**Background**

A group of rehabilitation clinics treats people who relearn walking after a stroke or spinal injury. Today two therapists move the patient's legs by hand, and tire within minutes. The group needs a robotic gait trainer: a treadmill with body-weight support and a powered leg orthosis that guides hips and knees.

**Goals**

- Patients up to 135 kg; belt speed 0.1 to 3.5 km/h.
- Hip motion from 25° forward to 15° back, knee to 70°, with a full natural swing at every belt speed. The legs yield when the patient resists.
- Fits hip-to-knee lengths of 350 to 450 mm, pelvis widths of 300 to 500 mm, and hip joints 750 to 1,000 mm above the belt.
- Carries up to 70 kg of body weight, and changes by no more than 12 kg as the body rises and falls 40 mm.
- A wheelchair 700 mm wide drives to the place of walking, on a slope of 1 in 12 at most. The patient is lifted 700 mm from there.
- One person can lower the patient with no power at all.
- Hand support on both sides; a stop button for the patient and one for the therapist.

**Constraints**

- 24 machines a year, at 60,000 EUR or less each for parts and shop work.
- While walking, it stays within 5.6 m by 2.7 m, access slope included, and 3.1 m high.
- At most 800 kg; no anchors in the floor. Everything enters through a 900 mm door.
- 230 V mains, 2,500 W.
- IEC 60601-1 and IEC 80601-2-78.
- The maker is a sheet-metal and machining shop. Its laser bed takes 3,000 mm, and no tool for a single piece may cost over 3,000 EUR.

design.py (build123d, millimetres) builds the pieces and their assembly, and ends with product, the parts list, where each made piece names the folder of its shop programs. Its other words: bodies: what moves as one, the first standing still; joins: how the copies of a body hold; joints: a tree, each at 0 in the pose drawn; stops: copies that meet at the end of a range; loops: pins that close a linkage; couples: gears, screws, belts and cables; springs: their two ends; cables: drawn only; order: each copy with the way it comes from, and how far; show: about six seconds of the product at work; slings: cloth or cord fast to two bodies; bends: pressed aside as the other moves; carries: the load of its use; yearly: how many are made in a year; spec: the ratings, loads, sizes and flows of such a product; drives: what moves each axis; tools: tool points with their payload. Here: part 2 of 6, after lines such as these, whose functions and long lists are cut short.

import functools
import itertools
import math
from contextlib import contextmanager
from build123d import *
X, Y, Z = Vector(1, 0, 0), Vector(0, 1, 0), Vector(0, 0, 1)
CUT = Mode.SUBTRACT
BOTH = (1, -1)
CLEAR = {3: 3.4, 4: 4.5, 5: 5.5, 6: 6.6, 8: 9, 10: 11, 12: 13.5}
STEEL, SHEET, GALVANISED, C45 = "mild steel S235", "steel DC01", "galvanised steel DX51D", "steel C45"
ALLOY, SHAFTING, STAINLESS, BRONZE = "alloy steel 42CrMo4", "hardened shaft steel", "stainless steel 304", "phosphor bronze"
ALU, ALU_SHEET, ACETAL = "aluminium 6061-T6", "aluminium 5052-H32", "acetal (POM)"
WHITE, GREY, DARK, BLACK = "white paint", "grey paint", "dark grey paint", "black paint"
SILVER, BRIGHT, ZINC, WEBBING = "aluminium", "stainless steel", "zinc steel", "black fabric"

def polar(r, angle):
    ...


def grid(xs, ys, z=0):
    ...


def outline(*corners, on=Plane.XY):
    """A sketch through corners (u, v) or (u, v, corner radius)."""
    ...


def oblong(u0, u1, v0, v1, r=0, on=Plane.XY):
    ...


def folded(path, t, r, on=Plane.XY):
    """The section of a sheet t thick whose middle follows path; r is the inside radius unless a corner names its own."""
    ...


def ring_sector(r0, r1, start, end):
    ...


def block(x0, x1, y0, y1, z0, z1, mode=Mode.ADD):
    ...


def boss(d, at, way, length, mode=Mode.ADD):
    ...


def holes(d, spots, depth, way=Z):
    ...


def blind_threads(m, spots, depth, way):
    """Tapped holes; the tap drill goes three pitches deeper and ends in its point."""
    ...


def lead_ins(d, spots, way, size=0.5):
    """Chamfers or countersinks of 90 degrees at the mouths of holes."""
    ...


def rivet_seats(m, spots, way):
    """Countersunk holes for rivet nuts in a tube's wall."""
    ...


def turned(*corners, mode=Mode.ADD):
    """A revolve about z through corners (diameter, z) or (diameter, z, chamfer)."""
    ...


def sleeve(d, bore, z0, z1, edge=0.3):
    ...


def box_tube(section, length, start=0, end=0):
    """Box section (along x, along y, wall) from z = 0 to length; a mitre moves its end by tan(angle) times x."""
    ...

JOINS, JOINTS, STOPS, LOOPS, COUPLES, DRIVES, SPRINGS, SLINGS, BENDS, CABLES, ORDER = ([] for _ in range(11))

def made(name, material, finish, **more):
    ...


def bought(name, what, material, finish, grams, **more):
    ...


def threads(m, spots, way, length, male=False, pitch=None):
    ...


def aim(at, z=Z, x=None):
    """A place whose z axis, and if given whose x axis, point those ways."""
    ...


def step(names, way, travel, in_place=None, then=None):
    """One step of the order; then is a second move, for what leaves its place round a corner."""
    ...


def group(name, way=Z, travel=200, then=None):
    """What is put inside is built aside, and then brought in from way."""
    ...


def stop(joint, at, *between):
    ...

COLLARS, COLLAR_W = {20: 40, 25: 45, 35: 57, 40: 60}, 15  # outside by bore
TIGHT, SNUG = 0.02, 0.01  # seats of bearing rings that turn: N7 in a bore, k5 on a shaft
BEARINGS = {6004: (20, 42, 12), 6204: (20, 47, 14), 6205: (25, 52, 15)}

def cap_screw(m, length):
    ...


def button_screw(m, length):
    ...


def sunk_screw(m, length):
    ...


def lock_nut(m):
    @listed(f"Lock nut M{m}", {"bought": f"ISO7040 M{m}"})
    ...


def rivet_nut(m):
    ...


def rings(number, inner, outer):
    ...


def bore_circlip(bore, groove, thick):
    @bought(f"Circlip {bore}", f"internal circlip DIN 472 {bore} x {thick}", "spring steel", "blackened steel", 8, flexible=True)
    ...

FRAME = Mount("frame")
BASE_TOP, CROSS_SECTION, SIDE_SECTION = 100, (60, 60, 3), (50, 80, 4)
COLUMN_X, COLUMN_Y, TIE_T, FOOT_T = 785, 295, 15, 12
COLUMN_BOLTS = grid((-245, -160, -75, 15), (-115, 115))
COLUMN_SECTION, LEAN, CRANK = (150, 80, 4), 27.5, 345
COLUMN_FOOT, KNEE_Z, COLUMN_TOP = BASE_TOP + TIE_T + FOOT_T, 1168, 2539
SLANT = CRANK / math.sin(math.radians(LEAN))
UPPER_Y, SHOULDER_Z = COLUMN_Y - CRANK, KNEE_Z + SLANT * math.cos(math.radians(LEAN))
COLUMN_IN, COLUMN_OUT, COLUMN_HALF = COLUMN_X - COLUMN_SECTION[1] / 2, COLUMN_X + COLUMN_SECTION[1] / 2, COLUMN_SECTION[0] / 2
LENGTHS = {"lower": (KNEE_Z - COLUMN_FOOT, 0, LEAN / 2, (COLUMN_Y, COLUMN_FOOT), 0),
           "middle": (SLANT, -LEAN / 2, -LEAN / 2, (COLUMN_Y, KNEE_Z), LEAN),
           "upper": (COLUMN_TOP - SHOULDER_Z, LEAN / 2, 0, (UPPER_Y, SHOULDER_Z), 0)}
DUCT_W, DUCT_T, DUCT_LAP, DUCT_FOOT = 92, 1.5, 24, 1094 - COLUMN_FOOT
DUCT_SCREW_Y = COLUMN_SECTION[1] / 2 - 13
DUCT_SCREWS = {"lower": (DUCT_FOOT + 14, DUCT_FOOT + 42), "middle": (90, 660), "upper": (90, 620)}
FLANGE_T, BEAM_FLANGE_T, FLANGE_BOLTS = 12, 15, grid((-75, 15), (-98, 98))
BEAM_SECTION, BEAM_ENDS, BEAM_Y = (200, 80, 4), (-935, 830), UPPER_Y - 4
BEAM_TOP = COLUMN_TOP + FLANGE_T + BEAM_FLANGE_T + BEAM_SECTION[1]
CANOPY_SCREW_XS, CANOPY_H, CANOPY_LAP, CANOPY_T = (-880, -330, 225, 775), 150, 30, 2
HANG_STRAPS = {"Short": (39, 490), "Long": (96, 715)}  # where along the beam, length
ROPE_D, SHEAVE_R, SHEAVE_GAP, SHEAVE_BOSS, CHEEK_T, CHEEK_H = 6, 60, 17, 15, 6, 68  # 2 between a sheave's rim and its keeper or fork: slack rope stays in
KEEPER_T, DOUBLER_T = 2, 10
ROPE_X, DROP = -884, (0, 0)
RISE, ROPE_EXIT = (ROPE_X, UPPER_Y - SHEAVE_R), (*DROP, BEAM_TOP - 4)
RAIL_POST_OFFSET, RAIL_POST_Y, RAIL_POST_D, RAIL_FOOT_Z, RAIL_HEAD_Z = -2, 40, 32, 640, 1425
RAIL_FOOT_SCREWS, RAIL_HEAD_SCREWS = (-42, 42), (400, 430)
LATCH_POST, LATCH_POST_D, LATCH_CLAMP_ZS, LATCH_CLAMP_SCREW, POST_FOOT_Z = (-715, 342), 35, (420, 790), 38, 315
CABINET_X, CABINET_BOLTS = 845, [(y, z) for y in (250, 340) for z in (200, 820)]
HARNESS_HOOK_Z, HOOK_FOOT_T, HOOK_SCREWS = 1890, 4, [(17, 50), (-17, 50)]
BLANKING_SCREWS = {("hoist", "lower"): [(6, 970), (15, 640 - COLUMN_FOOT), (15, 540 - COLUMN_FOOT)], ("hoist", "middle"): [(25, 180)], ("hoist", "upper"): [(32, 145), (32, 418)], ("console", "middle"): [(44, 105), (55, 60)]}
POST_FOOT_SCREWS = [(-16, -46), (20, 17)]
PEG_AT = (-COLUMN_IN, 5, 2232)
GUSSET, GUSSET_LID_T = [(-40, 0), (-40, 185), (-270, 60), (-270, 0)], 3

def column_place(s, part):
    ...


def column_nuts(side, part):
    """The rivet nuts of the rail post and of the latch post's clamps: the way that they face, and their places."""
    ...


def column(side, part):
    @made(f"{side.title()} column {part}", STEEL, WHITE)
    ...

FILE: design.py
@functools.cache
def rope_duct(part):
    @made(f"Rope duct {part}", ALU_SHEET, WHITE)
    def make():
        length, start, end = LENGTHS[part][:3]
        half, near, far = COLUMN_HALF + DUCT_T / 2, COLUMN_SECTION[1] / 2 - DUCT_LAP, COLUMN_SECTION[1] / 2 + DUCT_W
        low, high = DUCT_FOOT if part == "lower" else 1.2, length - 1.2
        a, b = (math.tan(math.radians(m)) * (half - 3) for m in (start, end))
        with BuildPart() as duct:
            extrude(folded([(-half, near), (-half, far), (half, far), (half, near)], DUCT_T, 2.25, on=Plane.XY.offset(-50)), length + 100, dir=Z)
            extrude(outline((-80, low - a), (3 - half, low - a), (half - 3, low + a), (80, low + a), (80, high + b), (half - 3, high + b),
                            (3 - half, high - b), (-80, high - b), on=Plane.XZ), 200, both=True, mode=Mode.INTERSECT)
            holes(CLEAR[4] + 0.5, [(-80, DUCT_SCREW_Y, z) for z in DUCT_SCREWS[part]], 160, X)
            if part == "middle":
                extrude(oblong(0, RAIL_POST_OFFSET + 24, RAIL_HEAD_SCREWS[0] - 68, RAIL_HEAD_SCREWS[1] + 17, 3, on=Plane.YZ), 80, dir=-X, mode=CUT)  # round the rail post's head
        return duct.part
    return make


@made("Column foot", STEEL, WHITE)
def make_column_foot():
    with BuildPart() as plate:
        extrude(oblong(-275, 50, -138, 138, 10), FOOT_T, dir=Z)
        extrude(oblong(-240, -70, -38, 38, 15), FOOT_T, dir=Z, mode=CUT)
        holes(CLEAR[12], COLUMN_BOLTS, FOOT_T)
        Hole(15)
    return plate.part


@made("Column gusset", STEEL, WHITE)
def make_column_gusset():
    with BuildPart() as gusset:
        extrude(outline(*GUSSET), 6, dir=Z)
        holes(20, [(-80, 120)], 6)
        with BuildSketch():
            with Locations(*[(-90, z) for z in (82, 66, 50)]):
                SlotOverall(70, 6, rotation=Vector(1, 0).get_angle(Vector(*GUSSET[1]) - Vector(*GUSSET[2])))
        extrude(amount=6, mode=CUT)
    return gusset.part


def gusset_top():
    with BuildPart() as top:
        extrude(oblong(8, math.dist(*GUSSET[1:3]), -62, 62, 3), GUSSET_LID_T, dir=Z)
    return top.part


@made("Gusset lid", STEEL, WHITE)
def make_gusset_lid():
    return gusset_top()


@made("Gusset tread", "rubber", "black rubber")
def make_gusset_tread():
    return gusset_top()


def beam_flange(hole, t):
    with BuildPart() as plate:
        extrude(oblong(-98, 40, -118, 118, 12), t, dir=Z)
        holes(hole, FLANGE_BOLTS, t)
        Hole(20)
    return plate.part


@made("Column flange", STEEL, WHITE)
def make_column_flange():
    return beam_flange(CLEAR[12], FLANGE_T)


@made("Beam flange", STEEL, WHITE)
def make_beam_flange():
    return beam_flange(12, BEAM_FLANGE_T)


@made("Top beam", STEEL, WHITE)
def make_top_beam():
    with BuildPart() as beam:
        box_tube(BEAM_SECTION, BEAM_ENDS[1] - BEAM_ENDS[0])
        holes(24, [(y - BEAM_Y, -50, x - BEAM_ENDS[0]) for x, y in (RISE, DROP)], 100, Y)
        holes(40, [(DROP[1] - BEAM_Y, 0, DROP[0] - BEAM_ENDS[0])], 50, -Y)  # the rope's ferrule and thimble rise into the beam
        holes(4, [(-110, 40 - CANOPY_LAP / 2 - 3, x - BEAM_ENDS[0]) for x in CANOPY_SCREW_XS], 220, X)
        rivet_seats(8, [(BEAM_SECTION[0] / 2, -22, x - BEAM_ENDS[0]) for x, _ in HANG_STRAPS.values()], -X)
    return beam.part


@made("Canopy", ALU_SHEET, WHITE)
def make_canopy():
    half = BEAM_SECTION[0] / 2 + 1
    with BuildPart() as canopy:
        extrude(folded([(-half, -CANOPY_LAP), (-half, CANOPY_H), (half, CANOPY_H), (half, -CANOPY_LAP)], CANOPY_T, 20, on=Plane.YZ.offset(BEAM_ENDS[0])), BEAM_ENDS[1] - BEAM_ENDS[0], dir=X)
        holes(CLEAR[4] + 0.5, [(x, -110, -CANOPY_LAP / 2 - 3) for x in CANOPY_SCREW_XS], 220, Y)
    return canopy.part


@made("Canopy end", ALU_SHEET, WHITE)
def make_canopy_end():
    half = BEAM_SECTION[0] / 2 + 2
    with BuildPart() as end:
        extrude(outline((-half, -BEAM_SECTION[1], 8), (half, -BEAM_SECTION[1], 8), (half, CANOPY_H + 1, 22), (-half, CANOPY_H + 1, 22)), 2, dir=Z)
    return end.part


@functools.cache
def hang_strap(size):
    @made(f"{size} hang strap", "fabric", WEBBING)
    def make():
        with BuildPart() as strap:
            extrude(oblong(-21, 21, -HANG_STRAPS[size][1], 18, 4), 3, dir=Z)
            Hole(4.2)
        return strap.part
    return make


@made("Hook foot", STEEL, WHITE)
def make_hook_foot():
    with BuildPart() as foot:
        extrude(oblong(-28, 28, -6, 66, 5), HOOK_FOOT_T, dir=Z)
        holes(CLEAR[6], HOOK_SCREWS, HOOK_FOOT_T)
    return foot.part


@made("Harness hook", STEEL, WHITE)
def make_harness_hook():
    with BuildPart() as hook:
        extrude(outline((HOOK_FOOT_T, 0), (78, -16, 4), (78, 22, 3), (68, 22, 3), (66, 14, 3), (14, 30, 6), (12, 56, 4), (HOOK_FOOT_T, 56)), 6, dir=Z)
    return hook.part


@made("Column peg", STEEL, WHITE)
def make_column_peg():
    with BuildPart() as peg:
        sleeve(20, 0, 0, 38, 0)
    return peg.part


@made("Cabinet spacer", STEEL, WHITE)
def make_cabinet_spacer():
    with BuildPart() as spacer:
        sleeve(30, 8, 0, CABINET_X - COLUMN_OUT, 0)
    return spacer.part


@made("Sheave boss", STEEL, WHITE)
def make_sheave_boss():
    with BuildPart() as pad:  # spreads the overhung sheave's moment over the column's wall
        sleeve(70, 12, 0, SHEAVE_BOSS, 0)
    return pad.part


@made("Sheave cheek", STEEL, WHITE)
def make_sheave_cheek():
    with BuildPart() as cheek:
        extrude(outline((-35, 0), (35, 0), (20, CHEEK_H + 20, 16), (-20, CHEEK_H + 20, 16)), CHEEK_T, dir=Z)
        holes(12.5, [(0, CHEEK_H)], CHEEK_T)
    return cheek.part


@made("Sheave doubler", STEEL, WHITE)
def make_sheave_doubler():
    half = BEAM_SECTION[0] / 2 - 3 * BEAM_SECTION[2]
    with BuildPart() as plate:  # welded all round: it leads the cheeks' load into both side walls of the beam
        extrude(oblong(-115, 0, -half, half, 10), DOUBLER_T, dir=Z)
        holes(44, [(0, (DROP[1] - RISE[1]) / 2)], DOUBLER_T)  # round the rope
    return plate.part


@made("Sheave", "PA6", "white plastic")
def make_sheave():
    root, rim, (_, seat, width) = 2 * SHEAVE_R - ROPE_D, 2 * SHEAVE_R + 12, BEARINGS[6204]
    seat -= 0.08
    with BuildPart() as sheave:
        turned((41, -12), (rim, -12, 1), (rim, -7), (root, -2.5), (root, 2.5), (rim, 7), (rim, 12, 1), (seat, 12, 0.5),
               (seat, width / 2 + 1.85), (49.5, width / 2 + 1.85), (49.5, width / 2), (seat, width / 2), (seat, -width / 2), (41, -width / 2))
    return sheave.part


SHEAVE_JOURNAL = [(12.2, 0.2), (19.98, 0.2, 0.5), (19.98, 7), (27, 7)]


@made("Sheave spacer", STEEL, ZINC)
def make_sheave_spacer():
    with BuildPart() as spacer:
        turned(*SHEAVE_JOURNAL, (27, SHEAVE_GAP, 0.5), (12.2, SHEAVE_GAP))
    return spacer.part


@made("Sheave stud", STEEL, ZINC)
def make_sheave_stud():
    length = -ROPE_X - COLUMN_OUT - SHEAVE_BOSS
    with BuildPart() as stud:
        turned(*SHEAVE_JOURNAL, (27, SHEAVE_GAP), (38, SHEAVE_GAP + 10), (38, length, 0.5), (12.2, length))
    return stud.part


@made("Rope keeper", SHEET, ZINC)
def make_rope_keeper():
    reach = CHEEK_H + KEEPER_T / 2
    with BuildPart() as keeper:
        extrude(folded([(-14, KEEPER_T / 2), (reach, KEEPER_T / 2), (reach, -37)], KEEPER_T, 2, on=Plane.XZ), 13, both=True)
        holes(12.5, [(0, 0)], KEEPER_T)
    return keeper.part


@made("Rope guide", ACETAL, "white plastic")
def make_rope_guide():
    with BuildPart() as guide:
        turned((9, -8, 3), (36, -8, 2), (36, 0), (23.8, 0), (23.8, 4.3), (24.65, 4.3), (24.65, 4.8), (23.4, 7), (21.8, 7), (21.8, 0), (9, 0, 3))  # its barb snaps under the wall
    return guide.part


def fit_sheave(name, mount, way, through):
    """A sheave about the z axis of mount, on a bolt through two cheeks or on a stud."""
    wheel = mount.on(body=name)
    with group(name, mount.way(way), 170):
        rim = wheel.put(make_sheave)
        JOINS.append([mount.unit(rings(6204, mount, wheel), Pos(0, 0, -7), Z, 25)[1], rim, "press"])
        wheel.put(bore_circlip(47, 49.5, 1.75), Pos(0, 0, 7.05), Z, 10, snap=rim)
        for s in BOTH:
            mount.put(make_sheave_spacer if through or s > 0 else make_sheave_stud, aim((0, 0, 0), Z * s), Z * s, 20)
    seat = SHEAVE_GAP + CHEEK_T * through
    if name in KEEPER_ANGLES:
        mount.put(make_rope_keeper, Pos(0, 0, seat) * Rot(0, 0, KEEPER_ANGLES[name]), Z, 45)
    mount.screws(cap_screw(12, 75), [(0, 0, seat + KEEPER_T * (name in KEEPER_ANGLES))], Z)
    if through:
        mount.screws(lock_nut(12), [(0, 0, -SHEAVE_GAP - CHEEK_T)], -Z)
    mount.joint(name, "hinge", wheel, (0, 0, 0), Z)


def weld_cheeks(mount, base):
    for z in (SHEAVE_GAP, -SHEAVE_GAP - CHEEK_T):
        mount.put(make_sheave_cheek, Pos(0, -CHEEK_H, z), Y, weld=base)


ROPE_RUN = (Vector(*DROP) - Vector(*RISE)).normalized()
TOP_SHEAVES = {name: FRAME.on(aim(at + Z * (BEAM_TOP + DOUBLER_T + CHEEK_H), ROPE_RUN.cross(Z), ROPE_RUN))
               for name, at in (("corner sheave", Vector(*RISE) + ROPE_RUN * SHEAVE_R), ("centre sheave", Vector(*DROP) - ROPE_RUN * SHEAVE_R))}
DUCT_SHEAVES = {name: FRAME.on(aim((ROPE_X, *at), -X)) for name, at in (("lower duct sheave", (COLUMN_Y, KNEE_Z)), ("upper duct sheave", (UPPER_Y, SHOULDER_Z)))}
DUCT_WRAP = LEAN + math.degrees(math.asin(2 * SHEAVE_R / SLANT))
KEEPER_ANGLES = {"lower duct sheave": -DUCT_WRAP / 2, "upper duct sheave": 180 - DUCT_WRAP / 2, "corner sheave": 135, "centre sheave": 45}  # the middle of each wrap


def build_portal():
    for s, side in zip(BOTH, ("console", "hoist")):
        foot = FRAME.on(aim((s * COLUMN_X, COLUMN_Y, COLUMN_FOOT), Z, X * s))
        with group(f"{side} column", Z, 100):
            tubes = [foot.put(make_column_foot, Pos(0, 0, -FOOT_T))]
            for part in LENGTHS:
                tubes.append(FRAME.put(column(side, part), column_place(s, part), weld=tubes[-1]))
            FRAME.put(make_column_flange, aim((s * COLUMN_X, UPPER_Y, COLUMN_TOP), Z, X * s), weld=tubes[3])
            gussets = [foot.put(make_column_gusset, aim((0, y, 0), -Y), weld=tubes[:2]) for y in (62, -56)]
            for y, z in CABINET_BOLTS:
                FRAME.put(make_cabinet_spacer, aim((s * COLUMN_OUT, y, z), X * s), X * s, weld=tubes[1])
            if s > 0:
                for z in (POST_FOOT_Z, GATE_Z - HINGE_SEAT - HINGE_T):
                    bracket = FRAME.put(make_hinge_bracket, Pos(*HINGE, z), -X, weld=tubes[1])
                FRAME.put(make_hinge_web, aim((COLUMN_IN - 8, 0, z), X), -X, weld=[tubes[1], bracket])
                GATE_STOP.put(make_gate_stop, Pos(0, 0, -HINGE_T), Y, weld=bracket)
                FRAME.put(make_hinge_strut, Pos(*HINGE, STRUT_Z), Y, weld=tubes[3])
                arm = FRAME.put(make_screen_arm, aim((0, SCREEN_ARM_Y, 0), -Y), X, weld=tubes[1:3])
                SCREEN.put(make_screen_plate, Pos(0, 0, -5), weld=arm)
            else:
                FRAME.put(make_post_foot, Pos(*LATCH_POST, POST_FOOT_Z), X, weld=tubes[1])
                FRAME.put(make_column_peg, aim(PEG_AT, X), X, weld=tubes[3])
                for k, sheave in enumerate(DUCT_SHEAVES.values()):
                    sheave.put(make_sheave_boss, Pos(0, 0, ROPE_X + COLUMN_OUT), weld=tubes[k + 1:k + 3])
            slope = (Vector(GUSSET[2][0], 0, GUSSET[2][1]) - Vector(GUSSET[1][0], 0, GUSSET[1][1])).normalized()
            top = foot.on(aim((GUSSET[1][0], 0, GUSSET[1][1]), Y.cross(slope), slope))
            top.put(make_gusset_tread, Pos(0, 0, GUSSET_LID_T), X, 280, glue=top.put(make_gusset_lid, way=X, travel=280, weld=gussets))
            for part, tube in zip(LENGTHS, tubes[1:]):
                for way, spots in column_nuts(side, part):
                    FRAME.on(column_place(s, part)).nuts(rivet_nut(8), spots, way, tube)
        foot.screws(cap_screw(12, 25), COLUMN_BOLTS, Z)
    with group("top beam", Z, 100):
        beam = FRAME.put(make_top_beam, aim((BEAM_ENDS[0], BEAM_Y, BEAM_TOP - BEAM_SECTION[1] / 2), X))
        for s in BOTH:
            FRAME.put(make_beam_flange, aim((s * COLUMN_X, UPPER_Y, COLUMN_TOP + FLANGE_T), Z, X * s), -Z, weld=beam)
        for sheave, rope, s in zip(TOP_SHEAVES.values(), (RISE, DROP), (-1, 1)):
            weld_cheeks(sheave, FRAME.put(make_sheave_doubler, aim((rope[0], BEAM_Y, BEAM_TOP), Z, X * s), weld=beam))
    FRAME.screws(cap_screw(12, 25), [(s * (COLUMN_X + x), UPPER_Y + y, COLUMN_TOP) for s in BOTH for x, y, _ in FLANGE_BOLTS], -Z)
    FRAME.put(make_rope_guide, aim((*DROP, BEAM_TOP), -Z), Z, 20, snap=beam)
    for name, sheave in TOP_SHEAVES.items():
        fit_sheave(name, sheave, Y, True)


def close_portal():
    for name, sheave in DUCT_SHEAVES.items():
        fit_sheave(name, sheave, Z, False)
    top = FRAME.on(Pos(0, BEAM_Y, BEAM_TOP))
    with group("canopy", Z, 240):
        canopy = top.put(make_canopy)
        for x, s in ((BEAM_ENDS[0] - 2, -1), (BEAM_ENDS[1], 1)):
            top.put(make_canopy_end, aim((x, 0, 0), X), X * s, weld=canopy)
    for s in BOTH:
        top.screws(button_screw(4, 8), [(x, s * (BEAM_SECTION[0] / 2 + 2), -CANOPY_LAP / 2 - 3) for x in CANOPY_SCREW_XS], Y * s)
    for size, (x, _) in HANG_STRAPS.items():
        strap = top.on(aim((x, BEAM_SECTION[0] / 2, -BEAM_SECTION[1] / 2 - 22), Y, -X))
        strap.nuts(rivet_nut(8), [(0, 0, 0)], Z, "Top beam-1")
        band = strap.put(hang_strap(size))
        if size == "Long":
            strap.put(make_buckle, aim((0, -465, 0), -Z), -Y, 300, clamp=band)
        strap.put(make_pin_washer, Pos(0, 0, 3))
        strap.screws(button_screw(8, 30), [(0, 0, 6)], Z)
    for part in LENGTHS:
        duct = FRAME.on(column_place(-1, part))
        duct.put(rope_duct(part), way=Y, travel=130)
        for s in BOTH:
            duct.screws(button_screw(4, 8), [(s * (COLUMN_HALF + DUCT_T), DUCT_SCREW_Y, z) for z in DUCT_SCREWS[part]], X * s)
    hook = FRAME.on(aim((COLUMN_OUT, UPPER_Y, HARNESS_HOOK_Z), X))
    with group("harness hook", X, 40):
        FRAME.put(make_harness_hook, aim((COLUMN_OUT, UPPER_Y + 3, HARNESS_HOOK_Z), -Y), X, weld=hook.put(make_hook_foot))
    hook.screws(button_screw(6, 12), [(*at, HOOK_FOOT_T) for at in HOOK_SCREWS], Z)
    FRAME.on(Pos(*LATCH_POST, POST_FOOT_Z + 10)).screws(button_screw(6, 12), [(*at, 0) for at in POST_FOOT_SCREWS], Z)
    for (side, part), spots in BLANKING_SCREWS.items():
        FRAME.on(column_place(1 if side == "console" else -1, part)).screws(button_screw(6, 12), [(x, -COLUMN_SECTION[1] / 2, z) for x, z in spots], -Y)


# ---------------------------------------------------------------- hoist and spring unloader, in the cabinet on the patient's right
# The origin lies on the floor under the moving sheave.

UNLOADER = FRAME.on(Pos(ROPE_X, COLUMN_Y, 0))
FLOOR_T, UNLOADER_BUSH = 4, 32
UNLOADER_FOOT, SHELF_Z, UNLOADER_T, CARRIAGE_T = BASE_TOP + FLOOR_T, 900, 10, 15
GUIDE_RODS, PILLARS, UNLOADER_BOLTS = [(0, 135), (0, -135)], [(-185, 135), (-185, -135)], grid((-40, -145), (-100, 100))
SPRING_YS, PRELOAD_Z, PRELOAD_TRAVEL, CARRIAGE_Z, CARRIAGE_TRAVEL = (75, -75), 256, 75, 672, (-20, 25)  # 90 at the harness
CELL_LENGTH, BUFFER_RING_T = 40, 5
BUSH_ENDS, BUSH_SEAT, BUSH_SCREWS = (CARRIAGE_T - 34, CARRIAGE_T + 8), CARRIAGE_T + 2.9, [polar(21.5, 45 + 90 * k) for k in range(4)]  # LMK20UU, from the plate's underside
CARRIAGE_REST, CARRIAGE_STOP = (CARRIAGE_Z + end + s * BUFFER_RING_T + v for s, end, v in zip((-1, 1), BUSH_ENDS, CARRIAGE_TRAVEL))
MOVING_SHEAVE_Z = CARRIAGE_Z + CARRIAGE_T + CELL_LENGTH + UNLOADER_T + CHEEK_H
# The drum holds 6 turns in one layer: 3 dead ones, then 2.6 working ones, which lie evenly about the sheave (fleet angle under 3 degrees).
DRUM_R, DRUM_Z, DRUM_ENDS, KEYWAY, KEY_PASS = 50, 985, (-33, 13), (8, 15.8), (10, 16.3)
GROOVE_LEAD, GROOVE_DEPTH, GROOVE_FLOOR, GROOVE_ANGLE = 6.5, 2, 3.5, 60
DRUM_FLANGE_D, DRUM_FLANGE_T, DRUM_SCREWS = 130, 5, [polar(27, 60 + 120 * k) for k in range(3)]
# The rope is reeved plain end first, from the spreader. The dead turns leave 610 N of the winch's 4 kN peak, and three clamps hold 1900 N.
ANCHOR_T, ANCHOR_LAND_R, ROPE_CLAMP_ANGLES, ROPE_CLAMP_Z, ROPE_CLAMP_T = 17, 51, (195, 235, 275), 6, 5
DRUM_Y, DRUM_SEAT, DRUM_NOSE = -SHEAVE_R - DRUM_R, DRUM_ENDS[0] - DRUM_FLANGE_T, DRUM_ENDS[1] + DRUM_FLANGE_T
SHELF_TOP = SHELF_Z + UNLOADER_T
DRUM_KEEPER_TOP, DRUM_KEEPER_SCREWS = DRUM_Z - DRUM_R - ROPE_D / 2 - 2, [(sum(DRUM_ENDS) / 2 + 4 + 10 * s, DRUM_Y) for s in BOTH]
WORM_X, WORM_Z, WORM_RATIO, WINCH_X, WINCH_Z, WINCH_END = -98, DRUM_Z - 50, 60, -200, 960, 238
LOWERING_D, LOWERING_ENDS, LOWERING_PIN_Y, LOWERING_WHEEL_Y = 16, (-10, 278), 5, 247
CLUTCH_D, CLUTCH_SCREW_Z, WHEEL_JOURNAL, WHEEL_FLANGE_SCREWS = 32, 15, 40, [polar(23, 90 + 120 * k) for k in range(3)]
PILLOW_Y, PILLOW_H, PILLOW_FOOT = 150, 42, 16
PILLOW_SCREWS = [(WORM_X + 19 * s, PILLOW_Y) for s in BOTH]
WINCH_BOLTS, SPINDLE_BOLTS = grid((WORM_X + 32, WORM_X - 32), (DRUM_Y - 45, DRUM_Y + 45)), grid((-20, 14), (-43, 43))
PRELOAD_NUT_SCREWS = [(0, 20), (0, -20)]
HOIST_TRAVEL = (-340, 460)


def unloader_deck():
    extrude(oblong(-205, 24, -180, 168, 12), UNLOADER_T, dir=Z)
    holes(CLEAR[10], GUIDE_RODS + PILLARS, UNLOADER_T)


@made("Unloader base", STEEL, ZINC)
def make_unloader_base():
    with BuildPart() as plate:
        unloader_deck()
        extrude(oblong(-165, -50, -80, 80, 15), UNLOADER_T, dir=Z, mode=CUT)
        lead_ins(CLEAR[10], GUIDE_RODS + PILLARS, Z, 5.7)
        holes(CLEAR[8], UNLOADER_BOLTS, UNLOADER_T)
        holes(6, SPINDLE_BOLTS, UNLOADER_T)
    return plate.part


@made("Winch shelf", STEEL, ZINC)
def make_winch_shelf():
    with BuildPart() as plate:
        unloader_deck()
        extrude(oblong(-165, -50, -25, 110, 15), UNLOADER_T, dir=Z, mode=CUT)
        for s in BOTH:
            extrude(oblong(-22, 40, s * SHEAVE_R - 10, s * SHEAVE_R + 10, 8), UNLOADER_T, dir=Z, mode=CUT)  # both falls of the rope
        holes(CLEAR[8], WINCH_BOLTS, UNLOADER_T)
        holes(CLEAR[5], DRUM_KEEPER_SCREWS, UNLOADER_T)
        holes(5, PILLOW_SCREWS, UNLOADER_T)
    return plate.part


def guide_rod(d, length):
    with BuildPart() as rod:
        sleeve(d, 0, 0, length, 0)
        blind_threads(10, [(0, 0, 0)], 22, Z)
        blind_threads(10, [(0, 0, length)], 22, -Z)
    return rod.part


@made("Unloader rod", SHAFTING, "chrome")
def make_unloader_rod():
    return guide_rod(20, SHELF_Z - UNLOADER_FOOT - UNLOADER_T)


def spring_plate():
    extrude(oblong(-26, 26, -162, 162, 12), CARRIAGE_T, dir=Z)
    holes(UNLOADER_BUSH, GUIDE_RODS, CARRIAGE_T)
    holes(5, [(x + u, y + v) for x, y in GUIDE_RODS for u, v in BUSH_SCREWS], CARRIAGE_T)
    holes(8, [(0, y) for y in SPRING_YS], CARRIAGE_T)


@made("Carriage plate", ALLOY, "blackened steel")
def make_carriage_plate():
    with BuildPart() as plate:
        spring_plate()
        Hole(CLEAR[10] / 2)
    return plate.part


@made("Preload plate", STEEL, ZINC)
def make_preload_plate():
    with BuildPart() as plate:
        spring_plate()
        Hole(12.5)
        holes(6, PRELOAD_NUT_SCREWS, CARRIAGE_T)
    return plate.part


@bought("Unloader bush", "linear ball bush with square flange LMK20UU, 20 x 32 x 42", "bearing steel", "bright steel", 180)
def make_unloader_bush():
    with BuildPart() as bush:  # on the upper stop the plate bears on its flange; on the lower one four M5 hold 675 N
        sleeve(UNLOADER_BUSH - 0.01, 0, *BUSH_ENDS, 0.8)
        extrude(oblong(-21, 21, -21, 21, 6, on=Plane.XY.offset(CARRIAGE_T)), BUSH_ENDS[1] - CARRIAGE_T, dir=Z)
        Hole(10.02)
        holes(CLEAR[5], BUSH_SCREWS, BUSH_SEAT)
        holes(9, [(*at, BUSH_SEAT) for at in BUSH_SCREWS], 6)
    return bush.part


@bought("Rope load cell", "in-line tension load cell 10 kN with built-in amplifier, 24 V, 4-20 mA, M10 both ends", "stainless steel", BRIGHT, 220, threads=threads(10, [(0, 0, 0), (0, 0, CELL_LENGTH - 13)], Z, 13))
def make_rope_cell():
    with BuildPart() as cell:  # two falls: 6 kN at the winch's rating
        sleeve(34, 0, 0, CELL_LENGTH, 1)
        holes(10, [(0, 0, 0), (0, 0, CELL_LENGTH - 13)], 13)
    return cell.part


@made("Stop tube", STEEL, ZINC)
def make_stop_tube():
    with BuildPart() as tube:  # backs the upper collar, which bears the hanging patient, against the shelf
        sleeve(25, 21, CARRIAGE_STOP + COLLAR_W, SHELF_Z, 0)
    return tube.part


@bought("Buffer ring", "polyurethane buffer ring 32 x 20.5 x 5, 90 Shore A", "polyurethane rubber", "black rubber", 3)
def make_buffer_ring():
    with BuildPart() as ring:
        sleeve(UNLOADER_BUSH, 20.5, 0, BUFFER_RING_T, 0)
    return ring.part


EYE_BORE, EYE_RING, EYE_RISE = 20, 8, 19  # DIN 580 M8


@bought("Eye bolt M8", "eye bolt DIN 580 M8, 140 kg", "steel C15", ZINC, 50, threads=threads(8, [(0, 0, 0)], -Z, 13, True))
def make_eye_bolt():
    with BuildPart() as bolt:
        turned((0, -13), (8, -13, 0.6), (8, 0), (20, 0), (20, 4), (12, 7), (0, 7))
        with Locations((0, 0, EYE_RISE)):
            Torus((EYE_BORE + EYE_RING) / 2, EYE_RING / 2, rotation=(0, 90, 0))
    return bolt.part


SPRING_HOOK = 25.5  # the hooks bear in the crowns of the eye bolts
SPRING_LENGTH = CARRIAGE_Z - PRELOAD_Z - CARRIAGE_T - 2 * SPRING_HOOK
SPRING_WIRE, SPRING_OUTER, SPRING_COILS, SPRING_FREE = 7, 68, 24, 255


@made("Unloader spring", "spring steel", "blackened steel")
def make_unloader_spring():
    with BuildPart() as spring:  # 4.5 N/mm: the pair gives 1530 N at full preload (78 kg on the rope) and 1750 N on the upper stop, 890 MPa in the hooks
        sleeve(SPRING_OUTER, SPRING_OUTER - 2 * SPRING_WIRE, 0, SPRING_LENGTH, 0)
    return spring.part


@made("Fork base", STEEL, WHITE)
def make_fork_base():
    with BuildPart() as plate:
        extrude(oblong(-29, 29, -40, 40, 4), UNLOADER_T, dir=Z)
        Hole(CLEAR[10] / 2)
        lead_ins(CLEAR[10], [(0, 0, UNLOADER_T)], -Z, 5.7)
    return plate.part


SPINDLE_DRIVE = "worm gearbox motor 24 V 60 W with encoder, lead screw Tr16 x 4 and flanged nut, 2000 N, 8 mm/s, self-locking"


@bought("Preload motor", SPINDLE_DRIVE, "aluminium and steel", BLACK, 1700)
def make_preload_motor():
    with BuildPart() as motor:
        extrude(oblong(-30, 24, -52, 52, 6), 6, dir=Z)
        extrude(oblong(-34, 24, -34, 34, 10), 58, dir=Z)
        boss(52, (-30, 6, 31), -X, 125)
        holes(12.1, [(0, 0, 10)], 48)
        holes(CLEAR[6], SPINDLE_BOLTS, 6)
    return motor.part


@bought("Preload screw", SPINDLE_DRIVE, "steel", "bright steel", 390)
def make_preload_screw():
    with BuildPart() as screw:
        turned((0, 10.1), (12, 10.1), (12, 58.1), (16, 58.1), (16, 280, 1), (0, 280))
    return screw.part


@bought("Preload nut", SPINDLE_DRIVE, "bronze", "bronze", 170)
def make_preload_nut():
    with BuildPart() as nut:
        turned((16.1, -20), (24.8, -20, 0.5), (24.8, 0), (52, 0), (52, 8), (16.1, 8))
        holes(CLEAR[6], PRELOAD_NUT_SCREWS, 8)
    return nut.part


WINCH = ("hoist motor 24 V 250 W, planetary, spur and self-locking 60:1 worm gearbox with free worm shaft end, 6 rpm, 150 N m, "
         "spring brake with latching hand release and its switch, encoder, two limit switches")


@bought("Winch motor", WINCH, "aluminium and steel", GREY, 8500, threads=threads(8, [(x, y, SHELF_TOP) for x, y, _ in WINCH_BOLTS], Z, 16))
def make_winch_motor():
    front, back = DRUM_Y - 58, DRUM_Y + 58
    with BuildPart() as winch:
        extrude(outline((front, SHELF_TOP), (back, SHELF_TOP), (back, DRUM_Z + 58, 25), (front, DRUM_Z + 58, 25), on=Plane.YZ.offset(WORM_X)), 46, both=True)
        boss(70, (WORM_X + 46, DRUM_Y, DRUM_Z), X, 8)
        extrude(oblong(WINCH_X - 42, WORM_X + 40, SHELF_TOP + 2, WINCH_Z + 42, 20, on=Plane.XZ.offset(-back)), 38, dir=Y)  # spur stage
        boss(66, (WINCH_X, back, WINCH_Z), Y, 100)  # planetary stage
        boss(76, (WINCH_X, WINCH_END, WINCH_Z), -Y, 200)  # motor
        boss(82, (WINCH_X, WINCH_END, WINCH_Z), -Y, 45)  # brake
        holes(25.1, [(WORM_X - 38, DRUM_Y, DRUM_Z)], 100, X)
        holes(82, [(WORM_X - 8.1, DRUM_Y, DRUM_Z)], 16.2, X)
        holes(12.05, [(WORM_X, front + 8, WORM_Z)], 150, Y)
        holes(20, [(WORM_X, DRUM_Y - 20.1, WORM_Z)], 40.2, Y)
        holes(10.1, [(WINCH_X, WINCH_END, WINCH_Z)], 20, -Y)
        holes(14.1, [(WINCH_X, WINCH_END - 15.9, WINCH_Z)], 4.2, -Y)
        holes(8, [(x, y, SHELF_TOP) for x, y, _ in WINCH_BOLTS], 16)
    return winch.part


@bought("Winch shaft", WINCH, "steel", "bright steel", 1150, threads=threads(10, [(0, 0, DRUM_NOSE - 0.5)], -Z, 20))
def make_winch_shaft():
    end = DRUM_NOSE - 0.5
    with BuildPart() as shaft:
        turned((0, WORM_X - 37.9), (25, WORM_X - 37.9), (25, DRUM_SEAT - 5.9), (34, DRUM_SEAT - 5.9), (34, DRUM_SEAT), (25, DRUM_SEAT), (25, end, 1), (10, end), (10, end - 20), (0, end - 20))
        sleeve(80, 0, WORM_X - 8, WORM_X + 8)  # worm wheel
        block(8, 15.5, -4, 4, DRUM_ENDS[0] + 3, DRUM_ENDS[1] - 3)
    return shaft.part


@bought("Winch worm", WINCH, "steel", "bright steel", 210)
def make_winch_worm():
    with BuildPart() as worm:
        sleeve(11.95, 0, DRUM_Y - 49.9, LOWERING_PIN_Y + 15, 0.8)
        sleeve(19, 0, DRUM_Y - 20, DRUM_Y + 20)
        holes(5.2, [(-10, 0, LOWERING_PIN_Y)], 20, X)
    return worm.part


@bought("Brake release", WINCH, "PA6", "red plastic", 30)
def make_brake_release():
    with BuildPart() as knob:  # a quarter turn lifts the brake, and its switch disables the drive
        turned((0, -20), (14, -20), (14, -16), (10, -16), (10, 0.2), (40, 0.2), (40, 14, 1), (0, 14))
        extrude(oblong(-5, 5, -19, 19, 4, on=Plane.XY.offset(13)), 20, dir=Z)
    return knob.part


@made("Lowering shaft", STEEL, ZINC)
def make_lowering_shaft():
    with BuildPart() as shaft:
        sleeve(LOWERING_D, LOWERING_D - 3, *LOWERING_ENDS, 0)
        holes(5.2, [(-10, 0, LOWERING_PIN_Y)], 20, X)
    return shaft.part


@made("Shaft pillow", ACETAL, "white plastic")
def make_shaft_pillow():
    half = [(28, 0), (28, PILLOW_FOOT, 3), (14, PILLOW_FOOT), (14, PILLOW_H, 6)]
    with BuildPart() as pillow:
        extrude(outline(*half, *[(-c[0], *c[1:]) for c in half[::-1]]), 8, both=True)
        holes(LOWERING_D + 0.3, [(0, WORM_Z - SHELF_TOP, -8)], 16)
        holes(CLEAR[5], [(x - WORM_X, 0, 0) for x, _ in PILLOW_SCREWS], PILLOW_FOOT, Y)
    return pillow.part


SAFETY_WHEEL = "safety handwheel 125 with fold-away handle, fixed bearing flange and dog clutch, bore 16; pushed in to engage, sprung out"

@bought("Lowering wheel flange", SAFETY_WHEEL, "steel", "blackened steel", 190, threads=threads(5, WHEEL_FLANGE_SCREWS, Z, 9))
def make_lowering_flange():
    with BuildPart() as flange:  # it stands still, and shuts in all that turns with the worm
        turned((CLUTCH_D + 2, 0), (58, 0), (58, 9, 1), (WHEEL_JOURNAL, 9), (WHEEL_JOURNAL, 32), (WHEEL_JOURNAL + 4, 32), (WHEEL_JOURNAL + 4, 36), (CLUTCH_D + 2, 36))
        holes(5, WHEEL_FLANGE_SCREWS, 9)
    return flange.part


@bought("Lowering clutch", SAFETY_WHEEL, "steel", "bright steel", 150,
       threads=[t for way in (X, Y) for t in threads(4, [tuple(way * LOWERING_D / 2 + Z * CLUTCH_SCREW_Z)], way, (CLUTCH_D - LOWERING_D) / 2)])
def make_lowering_clutch():
    with BuildPart() as bush:  # its dogs and spring are left out
        sleeve(CLUTCH_D, LOWERING_D + 0.1, 3, 36, 0.5)
        for way in (X, Y):  # two set screws, which end flush
            holes(4, [(0, 0, CLUTCH_SCREW_Z)], CLUTCH_D, way)
    return bush.part


@bought("Lowering wheel", SAFETY_WHEEL, "PA6 with a steel hub", "red plastic", 260)
def make_lowering_wheel():
    bore = WHEEL_JOURNAL + 0.1
    with BuildPart() as wheel:
        turned((0, 36.1), (bore + 4.1, 36.1), (bore + 4.1, 31.9), (bore, 31.9), (bore, 15), (54, 15, 1), (54, 27), (125, 33, 4), (125, 53, 4), (100, 53), (94, 45), (0, 45))
        extrude(oblong(-20, 50, -9, 9, 8, on=Plane.XY.offset(44)), 9, dir=Z)  # the handle, folded in
    return wheel.part


@made("Drum", ALU, SILVER)
def make_drum():
    root, start = DRUM_R - ROPE_D / 2, DRUM_ENDS[0] - GROOVE_LEAD
    rim, mouth = root + GROOVE_DEPTH + 0.3, GROOVE_FLOOR / 2 + (GROOVE_DEPTH + 0.3) * math.tan(math.radians(GROOVE_ANGLE / 2))
    with BuildPart() as drum:
        sleeve(2 * (root + GROOVE_DEPTH), 25, *DRUM_ENDS, 0)
        section = outline((root, -GROOVE_FLOOR / 2), (rim, -mouth), (rim, mouth), (root, GROOVE_FLOOR / 2), on=Plane.XZ)
        turn = sweep(section, Edge.make_helix(GROOVE_LEAD, GROOVE_LEAD, root, lefthand=True), is_frenet=True, mode=Mode.PRIVATE)
        for k in range(math.ceil((DRUM_ENDS[1] - start) / GROOVE_LEAD)):
            add(Pos(0, 0, start + k * GROOVE_LEAD) * turn, mode=CUT)
        for z, way in zip(DRUM_ENDS, (Z, -Z)):
            lead_ins(25, [(0, 0, z)], way)
            blind_threads(6, [(*at, z) for at in DRUM_SCREWS], 17, way)
        block(0, KEYWAY[1], -KEYWAY[0] / 2, KEYWAY[0] / 2, *DRUM_ENDS, CUT)
    return drum.part


def flange_holes():
    """The three countersunk screws of a drum's flange, and the way for the shaft's key."""
    spots = [(*at, DRUM_FLANGE_T) for at in DRUM_SCREWS]
    holes(CLEAR[6], spots, DRUM_FLANGE_T, -Z)
    lead_ins(CLEAR[6], spots, -Z, 3.42)
    block(0, KEY_PASS[1], -KEY_PASS[0] / 2, KEY_PASS[0] / 2, 0, DRUM_FLANGE_T, CUT)


@made("Drum flange", STEEL, ZINC)
def make_drum_flange():
    with BuildPart() as flange:  # stands two rope diameters over the rope
        sleeve(DRUM_FLANGE_D, 25.4, 0, DRUM_FLANGE_T, 0)
        flange_holes()
    return flange.part


@made("Anchor flange", "aluminium 7075-T6", SILVER)
def make_anchor_flange():
    land, heel, lip = 2 * ANCHOR_LAND_R, 2 * DRUM_R + ROPE_D, ANCHOR_T - 3
    with BuildPart() as flange:  # hollow, over the gearbox's boss; each clamp bridges from the step under its lip to the rope's first turn
        turned((25.4, 0), (land, 0, 0.5), (land, lip - 3), (heel, lip - 3), (heel, lip), (DRUM_FLANGE_D, lip, 0.5), (DRUM_FLANGE_D, ANCHOR_T, 0.5),
               (72, ANCHOR_T, 0.5), (72, DRUM_FLANGE_T), (25.4, DRUM_FLANGE_T))
        flange_holes()
        for a in ROPE_CLAMP_ANGLES:
            blind_threads(6, [(*polar(ANCHOR_LAND_R, a), ROPE_CLAMP_Z)], 8.5, -Vector(*polar(1, a)))
    return flange.part


@made("Rope clamp", "structural steel S355", ZINC)
def make_rope_clamp():
    with BuildPart() as clamp:  # the flange's lip keeps it from turning
        extrude(oblong(-14, ANCHOR_T - 3.3 - ROPE_CLAMP_Z, -14, 14, 2), ROPE_CLAMP_T, dir=Z)
        Hole(CLEAR[6] / 2)
    return clamp.part


@made("Drum keeper", ACETAL, "white plastic")
def make_drum_keeper():
    with BuildPart() as keeper:  # 2 under the rope: a slack turn stays in its groove
        extrude(oblong(DRUM_ENDS[0] + 9.5, DRUM_ENDS[1] - 1.5, DRUM_Y - 12, DRUM_Y + 12, 2, on=Plane.XY.offset(SHELF_TOP)), DRUM_KEEPER_TOP - SHELF_TOP, dir=Z)
        holes(5, [(*at, SHELF_TOP) for at in DRUM_KEEPER_SCREWS], DRUM_KEEPER_TOP - SHELF_TOP)
    return keeper.part


@made("Drum washer", STEEL, ZINC)
def make_drum_washer():
    with BuildPart() as washer:
        sleeve(40, CLEAR[10], 0, 3, 0)
    return washer.part


DRUM, LOWERING = UNLOADER.on(aim((0, DRUM_Y, DRUM_Z), X), "drum"), UNLOADER.on(aim((WORM_X, 0, WORM_Z), Y), "lowering shaft")


def build_hoist():
    frame, deck = UNLOADER, UNLOADER_FOOT + UNLOADER_T
    preload, carriage = frame.on(Pos(0, 0, PRELOAD_Z), "preload plate"), frame.on(Pos(0, 0, CARRIAGE_Z), "unloader carriage")
    spindle, drum = frame.on(body="preload screw"), DRUM
    release = frame.on(body="brake release")

    def slider(mount, make, eye_z, way):
        mount.put(make)
        bushes = [mount.put(make_unloader_bush, Pos(*at, 0)) for at in GUIDE_RODS]
        mount.screws(cap_screw(5, 16), [(x + u, y + v, BUSH_SEAT) for x, y in GUIDE_RODS for u, v in BUSH_SCREWS], Z)
        mount.screws(make_eye_bolt, [(0, y, eye_z) for y in SPRING_YS], way)
        return bushes

    def collars(z, travel):
        return [frame.collar(20, aim((*at, z), Z, -X), Z, travel, rod) for at, rod in zip(GUIDE_RODS, rods)]

    def buffers(z, seats=((), ())):
        return [frame.put(make_buffer_ring, Pos(*at, z), Z, 320, glue=seat) for at, seat in zip(GUIDE_RODS, seats)]

    with group("hoist", -X, 400):
        frame.put(make_unloader_base, Pos(0, 0, UNLOADER_FOOT))
        with group("preload drive", Z, 60):
            guides = slider(preload, make_preload_plate, CARRIAGE_T, Z)
            motor, screw, nut = (frame.on(body=body).add(make, Pos(0, 0, z)) for make, body, z in (
                (make_preload_motor, "frame", deck), (make_preload_screw, spindle.body, deck), (make_preload_nut, preload.body, PRELOAD_Z + CARRIAGE_T)))
            step([nut], Z, 40)
            preload.screws(cap_screw(6, 20), [(*at, CARRIAGE_T + 8) for at in PRELOAD_NUT_SCREWS], Z)
            step([motor, screw], -Z, 140)
        frame.screws(cap_screw(6, 14), [(x, y, deck + 6) for x, y, _ in SPINDLE_BOLTS], Z)
        floor = [frame.collar(20, aim((*at, PRELOAD_Z + BUSH_ENDS[0] - PRELOAD_TRAVEL - COLLAR_W), Z, -X), X, 60) for at in GUIDE_RODS]
        rods = [frame.put(make_unloader_rod, Pos(*at, deck), Z, 220, clamp=floor[k:k + 1]) for k, at in enumerate(GUIDE_RODS + PILLARS)]
        frame.screws(sunk_screw(10, 20), [(*at, UNLOADER_FOOT) for at in GUIDE_RODS + PILLARS], -Z)
        rest = collars(PRELOAD_Z + BUSH_ENDS[1] + PRELOAD_TRAVEL, 560)
        low = buffers(CARRIAGE_REST, collars(CARRIAGE_REST - COLLAR_W, 320))
        with group("unloader carriage", Z, 320):
            sheave = carriage.on(aim((0, 0, MOVING_SHEAVE_Z - CARRIAGE_Z), X))
            bushes = slider(carriage, make_carriage_plate, 0, -Z)
            carriage.put(make_rope_cell, Pos(0, 0, CARRIAGE_T))
            carriage.screws(make_pin_washer, [(0, 0, 0)], -Z)
            carriage.screws(button_screw(10, 30), [(0, 0, -3)], -Z)
            with group("sheave fork", Z, 30):
                weld_cheeks(sheave, carriage.put(make_fork_base, Pos(0, 0, CARRIAGE_T + CELL_LENGTH)))
            carriage.screws(sunk_screw(10, 20), [(0, 0, CARRIAGE_T + CELL_LENGTH + UNLOADER_T)], Z)
            fit_sheave("moving sheave", sheave, Y, True)
        high = buffers(CARRIAGE_STOP - BUFFER_RING_T)
        JOINS.extend([ring, collar, "glue"] for ring, collar in zip(high, collars(CARRIAGE_STOP, 320)))
        for at in GUIDE_RODS:
            frame.put(make_stop_tube, Pos(*at, 0), Z, 200)
        for y in SPRING_YS:
            spring = preload.put(make_unloader_spring, Pos(0, y, CARRIAGE_T + SPRING_HOOK), -X, 80)
            SPRINGS.append({"copy": spring, "from": [preload.body, preload.point(0, y, CARRIAGE_T + SPRING_HOOK)], "to": [carriage.body, carriage.point(0, y, -SPRING_HOOK)]})
        frame.put(make_winch_shelf, Pos(0, 0, SHELF_Z))
        frame.screws(button_screw(10, 30), [(*at, SHELF_Z + UNLOADER_T) for at in GUIDE_RODS + PILLARS], Z)
        *winch, worm, _ = frame.unit([(make_winch_motor, "frame"), (make_winch_shaft, drum.body, aim((0, DRUM_Y, DRUM_Z), X)),
                                      (make_winch_worm, LOWERING.body, aim((WORM_X, 0, WORM_Z), Y)), (make_brake_release, release.body, aim((WINCH_X, WINCH_END, WINCH_Z), Y))])
        frame.screws(cap_screw(8, 25), [(x, y, SHELF_Z) for x, y, _ in WINCH_BOLTS], -Z)
        with group("drum", X, 70):
            barrel = drum.put(make_drum)
            for make, z, way in ((make_drum_flange, DRUM_ENDS[1], Z), (make_anchor_flange, DRUM_ENDS[0], -Z)):
                end = drum.on(aim((0, 0, z), way))
                end.put(make)
                end.screws(sunk_screw(6, 20), [(*at, DRUM_FLANGE_T) for at in DRUM_SCREWS], Z)
            for a in ROPE_CLAMP_ANGLES:  # tightened from above, once the rope is reeved
                clamp = end.on(aim((*polar(DRUM_R + ROPE_D / 2, a), ROPE_CLAMP_Z), Vector(*polar(1, a)), Z))
                clamp.put(make_rope_clamp)
                clamp.screws(cap_screw(6, 14), [(0, 0, ROPE_CLAMP_T)], Z)
        drum.put(make_drum_washer, Pos(0, 0, DRUM_NOSE))
        drum.screws(cap_screw(10, 20), [(0, 0, DRUM_NOSE + 3)], Z)
        frame.put(make_drum_keeper, way=Y, travel=100)
        frame.screws(cap_screw(5, 25), [(*at, SHELF_Z) for at in DRUM_KEEPER_SCREWS], -Z)
        frame.put(make_shaft_pillow, aim((WORM_X, PILLOW_Y, SHELF_TOP), -Y))
        frame.screws(cap_screw(5, 25), [(*at, SHELF_TOP + PILLOW_FOOT) for at in PILLOW_SCREWS], Z)
        LOWERING.put(make_lowering_shaft, travel=200)
        LOWERING.screws(cap_screw(5, 25), [(LOWERING_D / 2, 0, LOWERING_PIN_Y)], X)
        LOWERING.screws(lock_nut(5), [(-LOWERING_D / 2, 0, LOWERING_PIN_Y)], -X)
    for s in BOTH:
        frame.screws(cap_screw(8, 25), [(x, y, deck) for x, y, _ in UNLOADER_BOLTS if y * s > 0], Z, Y * (s * 300))
    frame.screws(lock_nut(8), [(x, y, BASE_TOP) for x, y, _ in UNLOADER_BOLTS], -Z)

    frame.joint("preload", "slide", preload, (0, 0, PRELOAD_Z), -Z, (-PRELOAD_TRAVEL, PRELOAD_TRAVEL))
    stop("preload", PRELOAD_TRAVEL, guides[0], floor[0])
    stop("preload", -PRELOAD_TRAVEL, guides[0], rest[0])
    frame.joint("preload screw", "hinge", spindle, (0, 0, deck + 30), Z)
    COUPLES.append({"follows": "preload screw", "drive": "preload", "ratio": 90, "between": [screw, nut], "unit": True})
    DRIVES.append({"joint": "preload", "by": [motor, screw], "rated": 2000, "peak": 3000, "speed": 8, "brake": True})
    frame.joint("unloader", "slide", carriage, (0, 0, CARRIAGE_Z), Z, CARRIAGE_TRAVEL, holds_by="load")  # it also moves the spreader, twice as far
    stop("unloader", CARRIAGE_TRAVEL[0], bushes[0], low[0])
    stop("unloader", CARRIAGE_TRAVEL[1], bushes[0], high[0])
    frame.joint("winch", "hinge", drum, (0, DRUM_Y, DRUM_Z), -X, [winch_angle(v) for v in HOIST_TRAVEL])
    COUPLES.append({"follows": "hoist", "drive": "winch", "ratio": math.radians(DRUM_R), "drum": barrel})
    DRIVES.append({"joint": "winch", "by": winch, "rated": 150, "peak": 200, "speed": 35, "brake": True})  # 3000 N and 30 mm/s on the rope
    # Lowering by hand, from behind the cabinet: with the brake lifted the worm still holds, and the wheel, pushed in, pays out 5.2 mm a turn for 1.2 N m under 135 kg.
    frame.joint("brake release", "hinge", release, (WINCH_X, WINCH_END, WINCH_Z), Y, (0, 90))
    frame.joint("lowering shaft", "hinge", LOWERING, (WORM_X, DRUM_Y, WORM_Z), Y)
    COUPLES.append({"follows": "lowering shaft", "drive": "winch", "ratio": WORM_RATIO, "between": [worm, winch[1]], "unit": True})


def winch_angle(rope):
    return math.degrees(rope / DRUM_R)


HARNESS_UP = {"winch": winch_angle(HOIST_TRAVEL[0])}  # out of the way of the gate and of the cuffs while they are set


# ---------------------------------------------------------------- swing gate, symmetric about GATE_Z

HINGE_D, HINGE_T, GATE_Y, GATE_Z, GATE_SWING = 40, 15, 620, 1295, 160  # open, it leaves the ramp free for a wheelchair
HINGE = (665, GATE_Y)
GATE_TUBE, GATE_SLOPE, GATE_BEND_X, GATE_HALF = (40, 40, 3), 28, 488, 510
GATE_RISE, LOOM_D, LOOM_STRAP_XS = -X.rotate(Axis.Y, GATE_SLOPE), 20, (440, 305)
WING_X, WING_H, KNUCKLE, GATE_CAP_T = 545, 200, (100, 80, 4), 4
WING_Z = GATE_HALF + GATE_TUBE[0] / 2 - WING_H / 2
BOSS_END, TAPER = GATE_HALF + 40, (40, 68, 19, 14.5)  # 32008: bore, outside, width, width of the cup
HINGE_SEAT = BOSS_END + TAPER[2] - TAPER[3] + COLLAR_W
STRUT_Z = GATE_Z + HINGE_SEAT + 10  # 10 over the upper collar take up the weldments' errors, and let the gate be lifted onto its post
BUFFER_RISE = 65
GATE_STOP = FRAME.on(Pos(*HINGE, GATE_Z - HINGE_SEAT) * Rot(0, 0, -GATE_SWING) * aim((-92, GATE_TUBE[0] / 2 + 25, 0), -Y))
CHEEK_IN, GATE_CHEEK_T = 30, 8
CHEEK_OUT = CHEEK_IN + GATE_CHEEK_T
UPRIGHT_X = CHEEK_OUT + GATE_TUBE[0] / 2
UPRIGHT_HALF = GATE_HALF - (GATE_BEND_X - UPRIGHT_X) * math.tan(math.radians(GATE_SLOPE)) - GATE_TUBE[0] / 2 / math.cos(math.radians(GATE_SLOPE))
# The parallelogram sets the hips 710 to 1110 above the belt; as drawn its links rise by LINK_RISE
LINK_LENGTH, LINK_RISE, LINK_BACK, LINK_ZS, LIFT_TRAVEL = 340, 80, 810, (1510, 1090), 200
LIFT_ANGLE, LINK_POSE = (math.degrees(math.asin(v / LINK_LENGTH)) for v in (LIFT_TRAVEL, LINK_RISE))
LINK_YS = (LINK_BACK, LINK_BACK - polar(LINK_LENGTH, LINK_POSE)[0])
POST_FRONT, POST_ENDS = 845, (985, 1615)
GAS_LOW, GAS_LUG, LUG_REACH, LUG_GAP = (825, 1136), (-92, -40), 20, 6.25
GATE_TIE = (GATE_Y + 10, 1316)  # clears the upper link at its lowest, and the lower one raised to free the gas spring
SHIM_T, LINK_CLAMP_R, FRICTION_T = 1, 120, 2
LINK_BOSS_HALF = CHEEK_IN - SHIM_T - 1.1
GAS_HIGH = tuple((Pos(0, LINK_BACK, LINK_ZS[0]) * Rot(-LINK_POSE, 0, 0) * Pos(0, *GAS_LUG)).position)[1:]
LATCH_ZS, STILE_Y, LATCH_PIN, LATCH_Z = (1410, 1165), 409, (-723, 382), 1227  # the pin lies behind the post, clear of the hips at their widest
LATCH_T, LATCH_RAMP = 20, (18, 9)
LATCH_TUBE, LATCH_ARM, LATCH_ARM_BEND = (35, 2), [(-CHEEK_OUT, GATE_Y, 0), (LATCH_POST[0], GATE_Y, 0), (LATCH_POST[0], STILE_Y + 8, 0)], 105


@made("Hinge bracket", STEEL, WHITE)
def make_hinge_bracket():
    face, root = COLUMN_IN - HINGE[0], COLUMN_Y - HINGE[1]
    with BuildPart() as bracket:  # both brackets and the strut are welded on one mandrel, behind the column
        extrude(outline((face - 35, root, 8), (face, root), (face, -75, 20), (140, -35, 10), (140, 20, 10), (-34, 36, 30), (-34, -25, 40), (face - 60, -120, 60)), HINGE_T, dir=Z)
        Hole(HINGE_D / 2 + 0.15)
        holes(8, [(0, 0, HINGE_T / 2)], 40, -X)
    return bracket.part


@made("Hinge web", STEEL, WHITE)
def make_hinge_web():
    with BuildPart() as web:  # under the bracket that carries the gate
        extrude(outline((COLUMN_Y, 0), (COLUMN_Y, -130, 5), (COLUMN_Y + COLUMN_HALF, -130, 20), (GATE_Y - 60, -25, 10), (GATE_Y - 60, 0)), 8, dir=Z)
    return web.part


@made("Gate stop", STEEL, WHITE)
def make_gate_stop():
    with BuildPart() as lug:
        extrude(outline((-25, 0), (25, 0), (25, BUFFER_RISE + 22, 15), (-25, BUFFER_RISE + 22, 15)), HINGE_T, dir=Z)
        holes(8, [(0, BUFFER_RISE)], HINGE_T)
    return lug.part


@made("Hinge strut", STEEL, WHITE)
def make_hinge_strut():
    face, inside = UPPER_Y + COLUMN_HALF - HINGE[1], COLUMN_IN + 8 - HINGE[0]
    with BuildPart() as strut:  # behind the column
        extrude(outline((inside, face), (inside + 60, face), (32, -20, 40), (32, 32, 28), (-32, 32, 28), (-32, -20, 40)), HINGE_T, dir=Z)
        Hole(HINGE_D / 2 + 0.15)
        holes(8, [(0, 0, HINGE_T / 2)], 40, Y)
    return strut.part


HINGE_WALL, HINGE_POST_ENDS = 6, (POST_FOOT_Z - 5, GATE_Z - BOSS_END + TAPER[3] - 1)


@made("Hinge post", SHAFTING, "chrome")
def make_hinge_post():
    with BuildPart() as post:  # ground hollow shaft, h6; it carries the lower bearing only
        sleeve(HINGE_D, HINGE_D - 2 * HINGE_WALL, 0, HINGE_POST_ENDS[1] - HINGE_POST_ENDS[0], 0)
    return post.part


@made("Hinge pin", C45, "blackened steel")
def make_hinge_pin():
    length = STRUT_Z + HINGE_T - GATE_Z - BOSS_END + TAPER[3] + 2
    with BuildPart() as pin:  # drops through the strut into the upper bearing; its collar sets the bearings' play
        turned((0, -length), (HINGE_D - 0.02, -length, 2), (HINGE_D - 0.02, 0), (48, 0), (48, 6, 1), (0, 6))
    return pin.part


@functools.cache
def taper_bearing(ring):
    @bought(f"Taper bearing {ring} ring", "tapered roller bearing 32008 X with sealing disc, greased, 40 x 68 x 19", "bearing steel", "ground steel", 181 if ring == "inner" else 89)
    def make():
        bore, outside, width, cup = TAPER
        with BuildPart() as race:
            if ring == "inner":
                turned((bore, 1, 0.5), (55.4, 1), (62.9, cup), (54, width), (bore, width, 0.5))
            else:
                turned((55, 0), (outside, 0, 0.8), (outside, cup), (63, cup))
        return race.part
    return make


@made("Hinge boss", STEEL, ZINC)
def make_hinge_boss():
    with BuildPart() as ring:  # both are bedded in epoxy on one mandrel, once the gate is welded
        turned((56, -19.5), (80, -19.5, 1), (80, -5), (92, -5, 0.5), (92, 0, 1), (TAPER[1] - 2 * TIGHT, 0, 0.5), (TAPER[1] - 2 * TIGHT, -TAPER[3]), (56, -TAPER[3]))
    return ring.part


@made("Hinge plate", STEEL, WHITE)
def make_hinge_plate():
    with BuildPart() as plate:
        extrude(oblong(-56, 56, -56, 56, 36), HINGE_T, dir=Z)
        Hole(40.2)
    return plate.part


KNUCKLE_SCREWS = [(-20, 28), (-20, -84)]


@made("Hinge knuckle", STEEL, WHITE)
def make_hinge_knuckle():
    with BuildPart() as knuckle:
        box_tube(KNUCKLE, WING_H)
        holes(4, [(x, 0, WING_H / 2 + z) for x, z in KNUCKLE_SCREWS], 50, -Y)
        holes(24, [(0, 0, WING_H / 2 + 65 * s) for s in BOTH], 50, -Y)  # to grease the bearing
    return knuckle.part


@made("Hinge wing", STEEL, WHITE)
def make_hinge_wing():
    with BuildPart() as wing:
        box_tube((40, WING_H, 3), HINGE[0] - KNUCKLE[0] / 2 - WING_X)
    return wing.part


@made("Knuckle cap", STEEL, WHITE)
def make_knuckle_cap():
    with BuildPart() as cap:
        extrude(oblong(-KNUCKLE[0] / 2, KNUCKLE[0] / 2, -KNUCKLE[1] / 2, KNUCKLE[1] / 2, 8), GATE_CAP_T, dir=Z)
        Hole(HINGE_D / 2 + 2)
    return cap.part


@made("Knuckle cover", ALU_SHEET, "light grey paint")
def make_knuckle_cover():
    with BuildPart() as cover:
        extrude(oblong(-46, 46, 3 - WING_H / 2, WING_H / 2 - 3, 6), 2, dir=Z)
        holes(CLEAR[4], KNUCKLE_SCREWS, 2)
    return cover.part


@made("Wing cap", STEEL, WHITE)
def make_wing_cap():
    with BuildPart() as cap:
        extrude(oblong(-20, 20, -WING_H / 2, WING_H / 2, 6), GATE_CAP_T, dir=Z)
        holes(6, [(0, WING_H / 2 - 20)], GATE_CAP_T)  # vent
    return cap.part


@made("Gate stub", STEEL, WHITE)
def make_gate_stub():
    with BuildPart() as tube:
        box_tube(GATE_TUBE, WING_X - GATE_CAP_T - GATE_BEND_X, 0, GATE_SLOPE / 2)
    return tube.part


@made("Gate tube", STEEL, WHITE)
def make_gate_tube():
    with BuildPart() as tube:
        box_tube(GATE_TUBE, (GATE_BEND_X - CHEEK_OUT) / math.cos(math.radians(GATE_SLOPE)), -GATE_SLOPE / 2, -GATE_SLOPE)
    return tube.part


@made("Gate upright", STEEL, WHITE)
def make_gate_upright():
    with BuildPart() as tube:  # closes the frame between both gate tubes, which the overhung orthosis twists
        box_tube(GATE_TUBE, 2 * UPRIGHT_HALF, -GATE_SLOPE, GATE_SLOPE)
        holes(6, [(0, 0, GATE_TUBE[0])], GATE_TUBE[1], Y)  # vent
    return tube.part


@made("Gate web", STEEL, WHITE)
def make_gate_web():
    root, top, handle = WING_X - GATE_CAP_T, GATE_HALF - GATE_TUBE[0] / 2, Pos(435, -75)
    half = [(CHEEK_OUT + GATE_TUBE[0], 20), (330, 20, 30), (385, 120, 60), (528, 365, 20), (508, top), (root, top), (root, 315), (478, 150, 100), (450, 40, 40)]
    with BuildPart() as web:
        extrude(outline(*half, *[(c[0], -c[1], *c[2:]) for c in half[::-1]]), 8, dir=Z)
        extrude(handle * oblong(0, 105, -58, 58, 10), 8, dir=Z)
        extrude(handle * oblong(55, 85, -42, 42, 12), 8, dir=Z, mode=CUT)
    return web.part


def link_stop(s):
    """Where a link meets its stop: the upper one, rising (1), a pin that can be drawn; the lower one, falling (-1), a welded bar."""
    along, across = polar(90, LIFT_ANGLE), polar(GATE_TUBE[0] / 2 + (8 if s > 0 else 10), LIFT_ANGLE + 90)
    return LINK_YS[0] - along[0] - across[0], LINK_ZS[s < 0] + s * (along[1] + across[1])


@made("Gate cheek", STEEL, WHITE)
def make_gate_cheek():
    front, back, low, high, step = GATE_Y + 35, POST_FRONT - 5, LINK_ZS[1] - 20, LINK_ZS[0] - 100, 45
    knee = GAS_LOW[1] + 20  # the window steps round the gas spring's foot
    with BuildPart() as cheek:
        extrude(oblong(GATE_Y - 28, POST_FRONT + 36, *POST_ENDS, 20), GATE_CHEEK_T, dir=Z)
        extrude(outline((front, low, 40), (back - step, low, 40), (back - step, knee, 40), (back, knee + step, 40), (back, high, 40), (front, high, 40)), GATE_CHEEK_T, dir=Z, mode=CUT)
        extrude(Pos(LINK_BACK, LINK_ZS[0]) * ring_sector(LINK_CLAMP_R - 5, LINK_CLAMP_R + 5, 177 - LIFT_ANGLE, 183 + LIFT_ANGLE), GATE_CHEEK_T, dir=Z, mode=CUT)  # height clamp
        holes(16, [link_stop(1), *[(LINK_YS[0], z) for z in LINK_ZS]], GATE_CHEEK_T)
        holes(30, [GAS_LOW], GATE_CHEEK_T)
        holes(20.4, [link_stop(-1)], GATE_CHEEK_T)
        holes(8, [GATE_TIE], GATE_CHEEK_T)  # vents the tie
    return cheek.part


@made("Gate post", STEEL, WHITE)
def make_gate_post():
    with BuildPart() as post:
        box_tube((2 * CHEEK_IN, 40, 3), POST_ENDS[1] - POST_ENDS[0] - 40)
    return post.part


@made("Gate tie", STEEL, WHITE)
def make_gate_tie():
    with BuildPart() as tie:  # end on between the cheeks
        box_tube(GATE_TUBE, 2 * CHEEK_IN)
    return tie.part
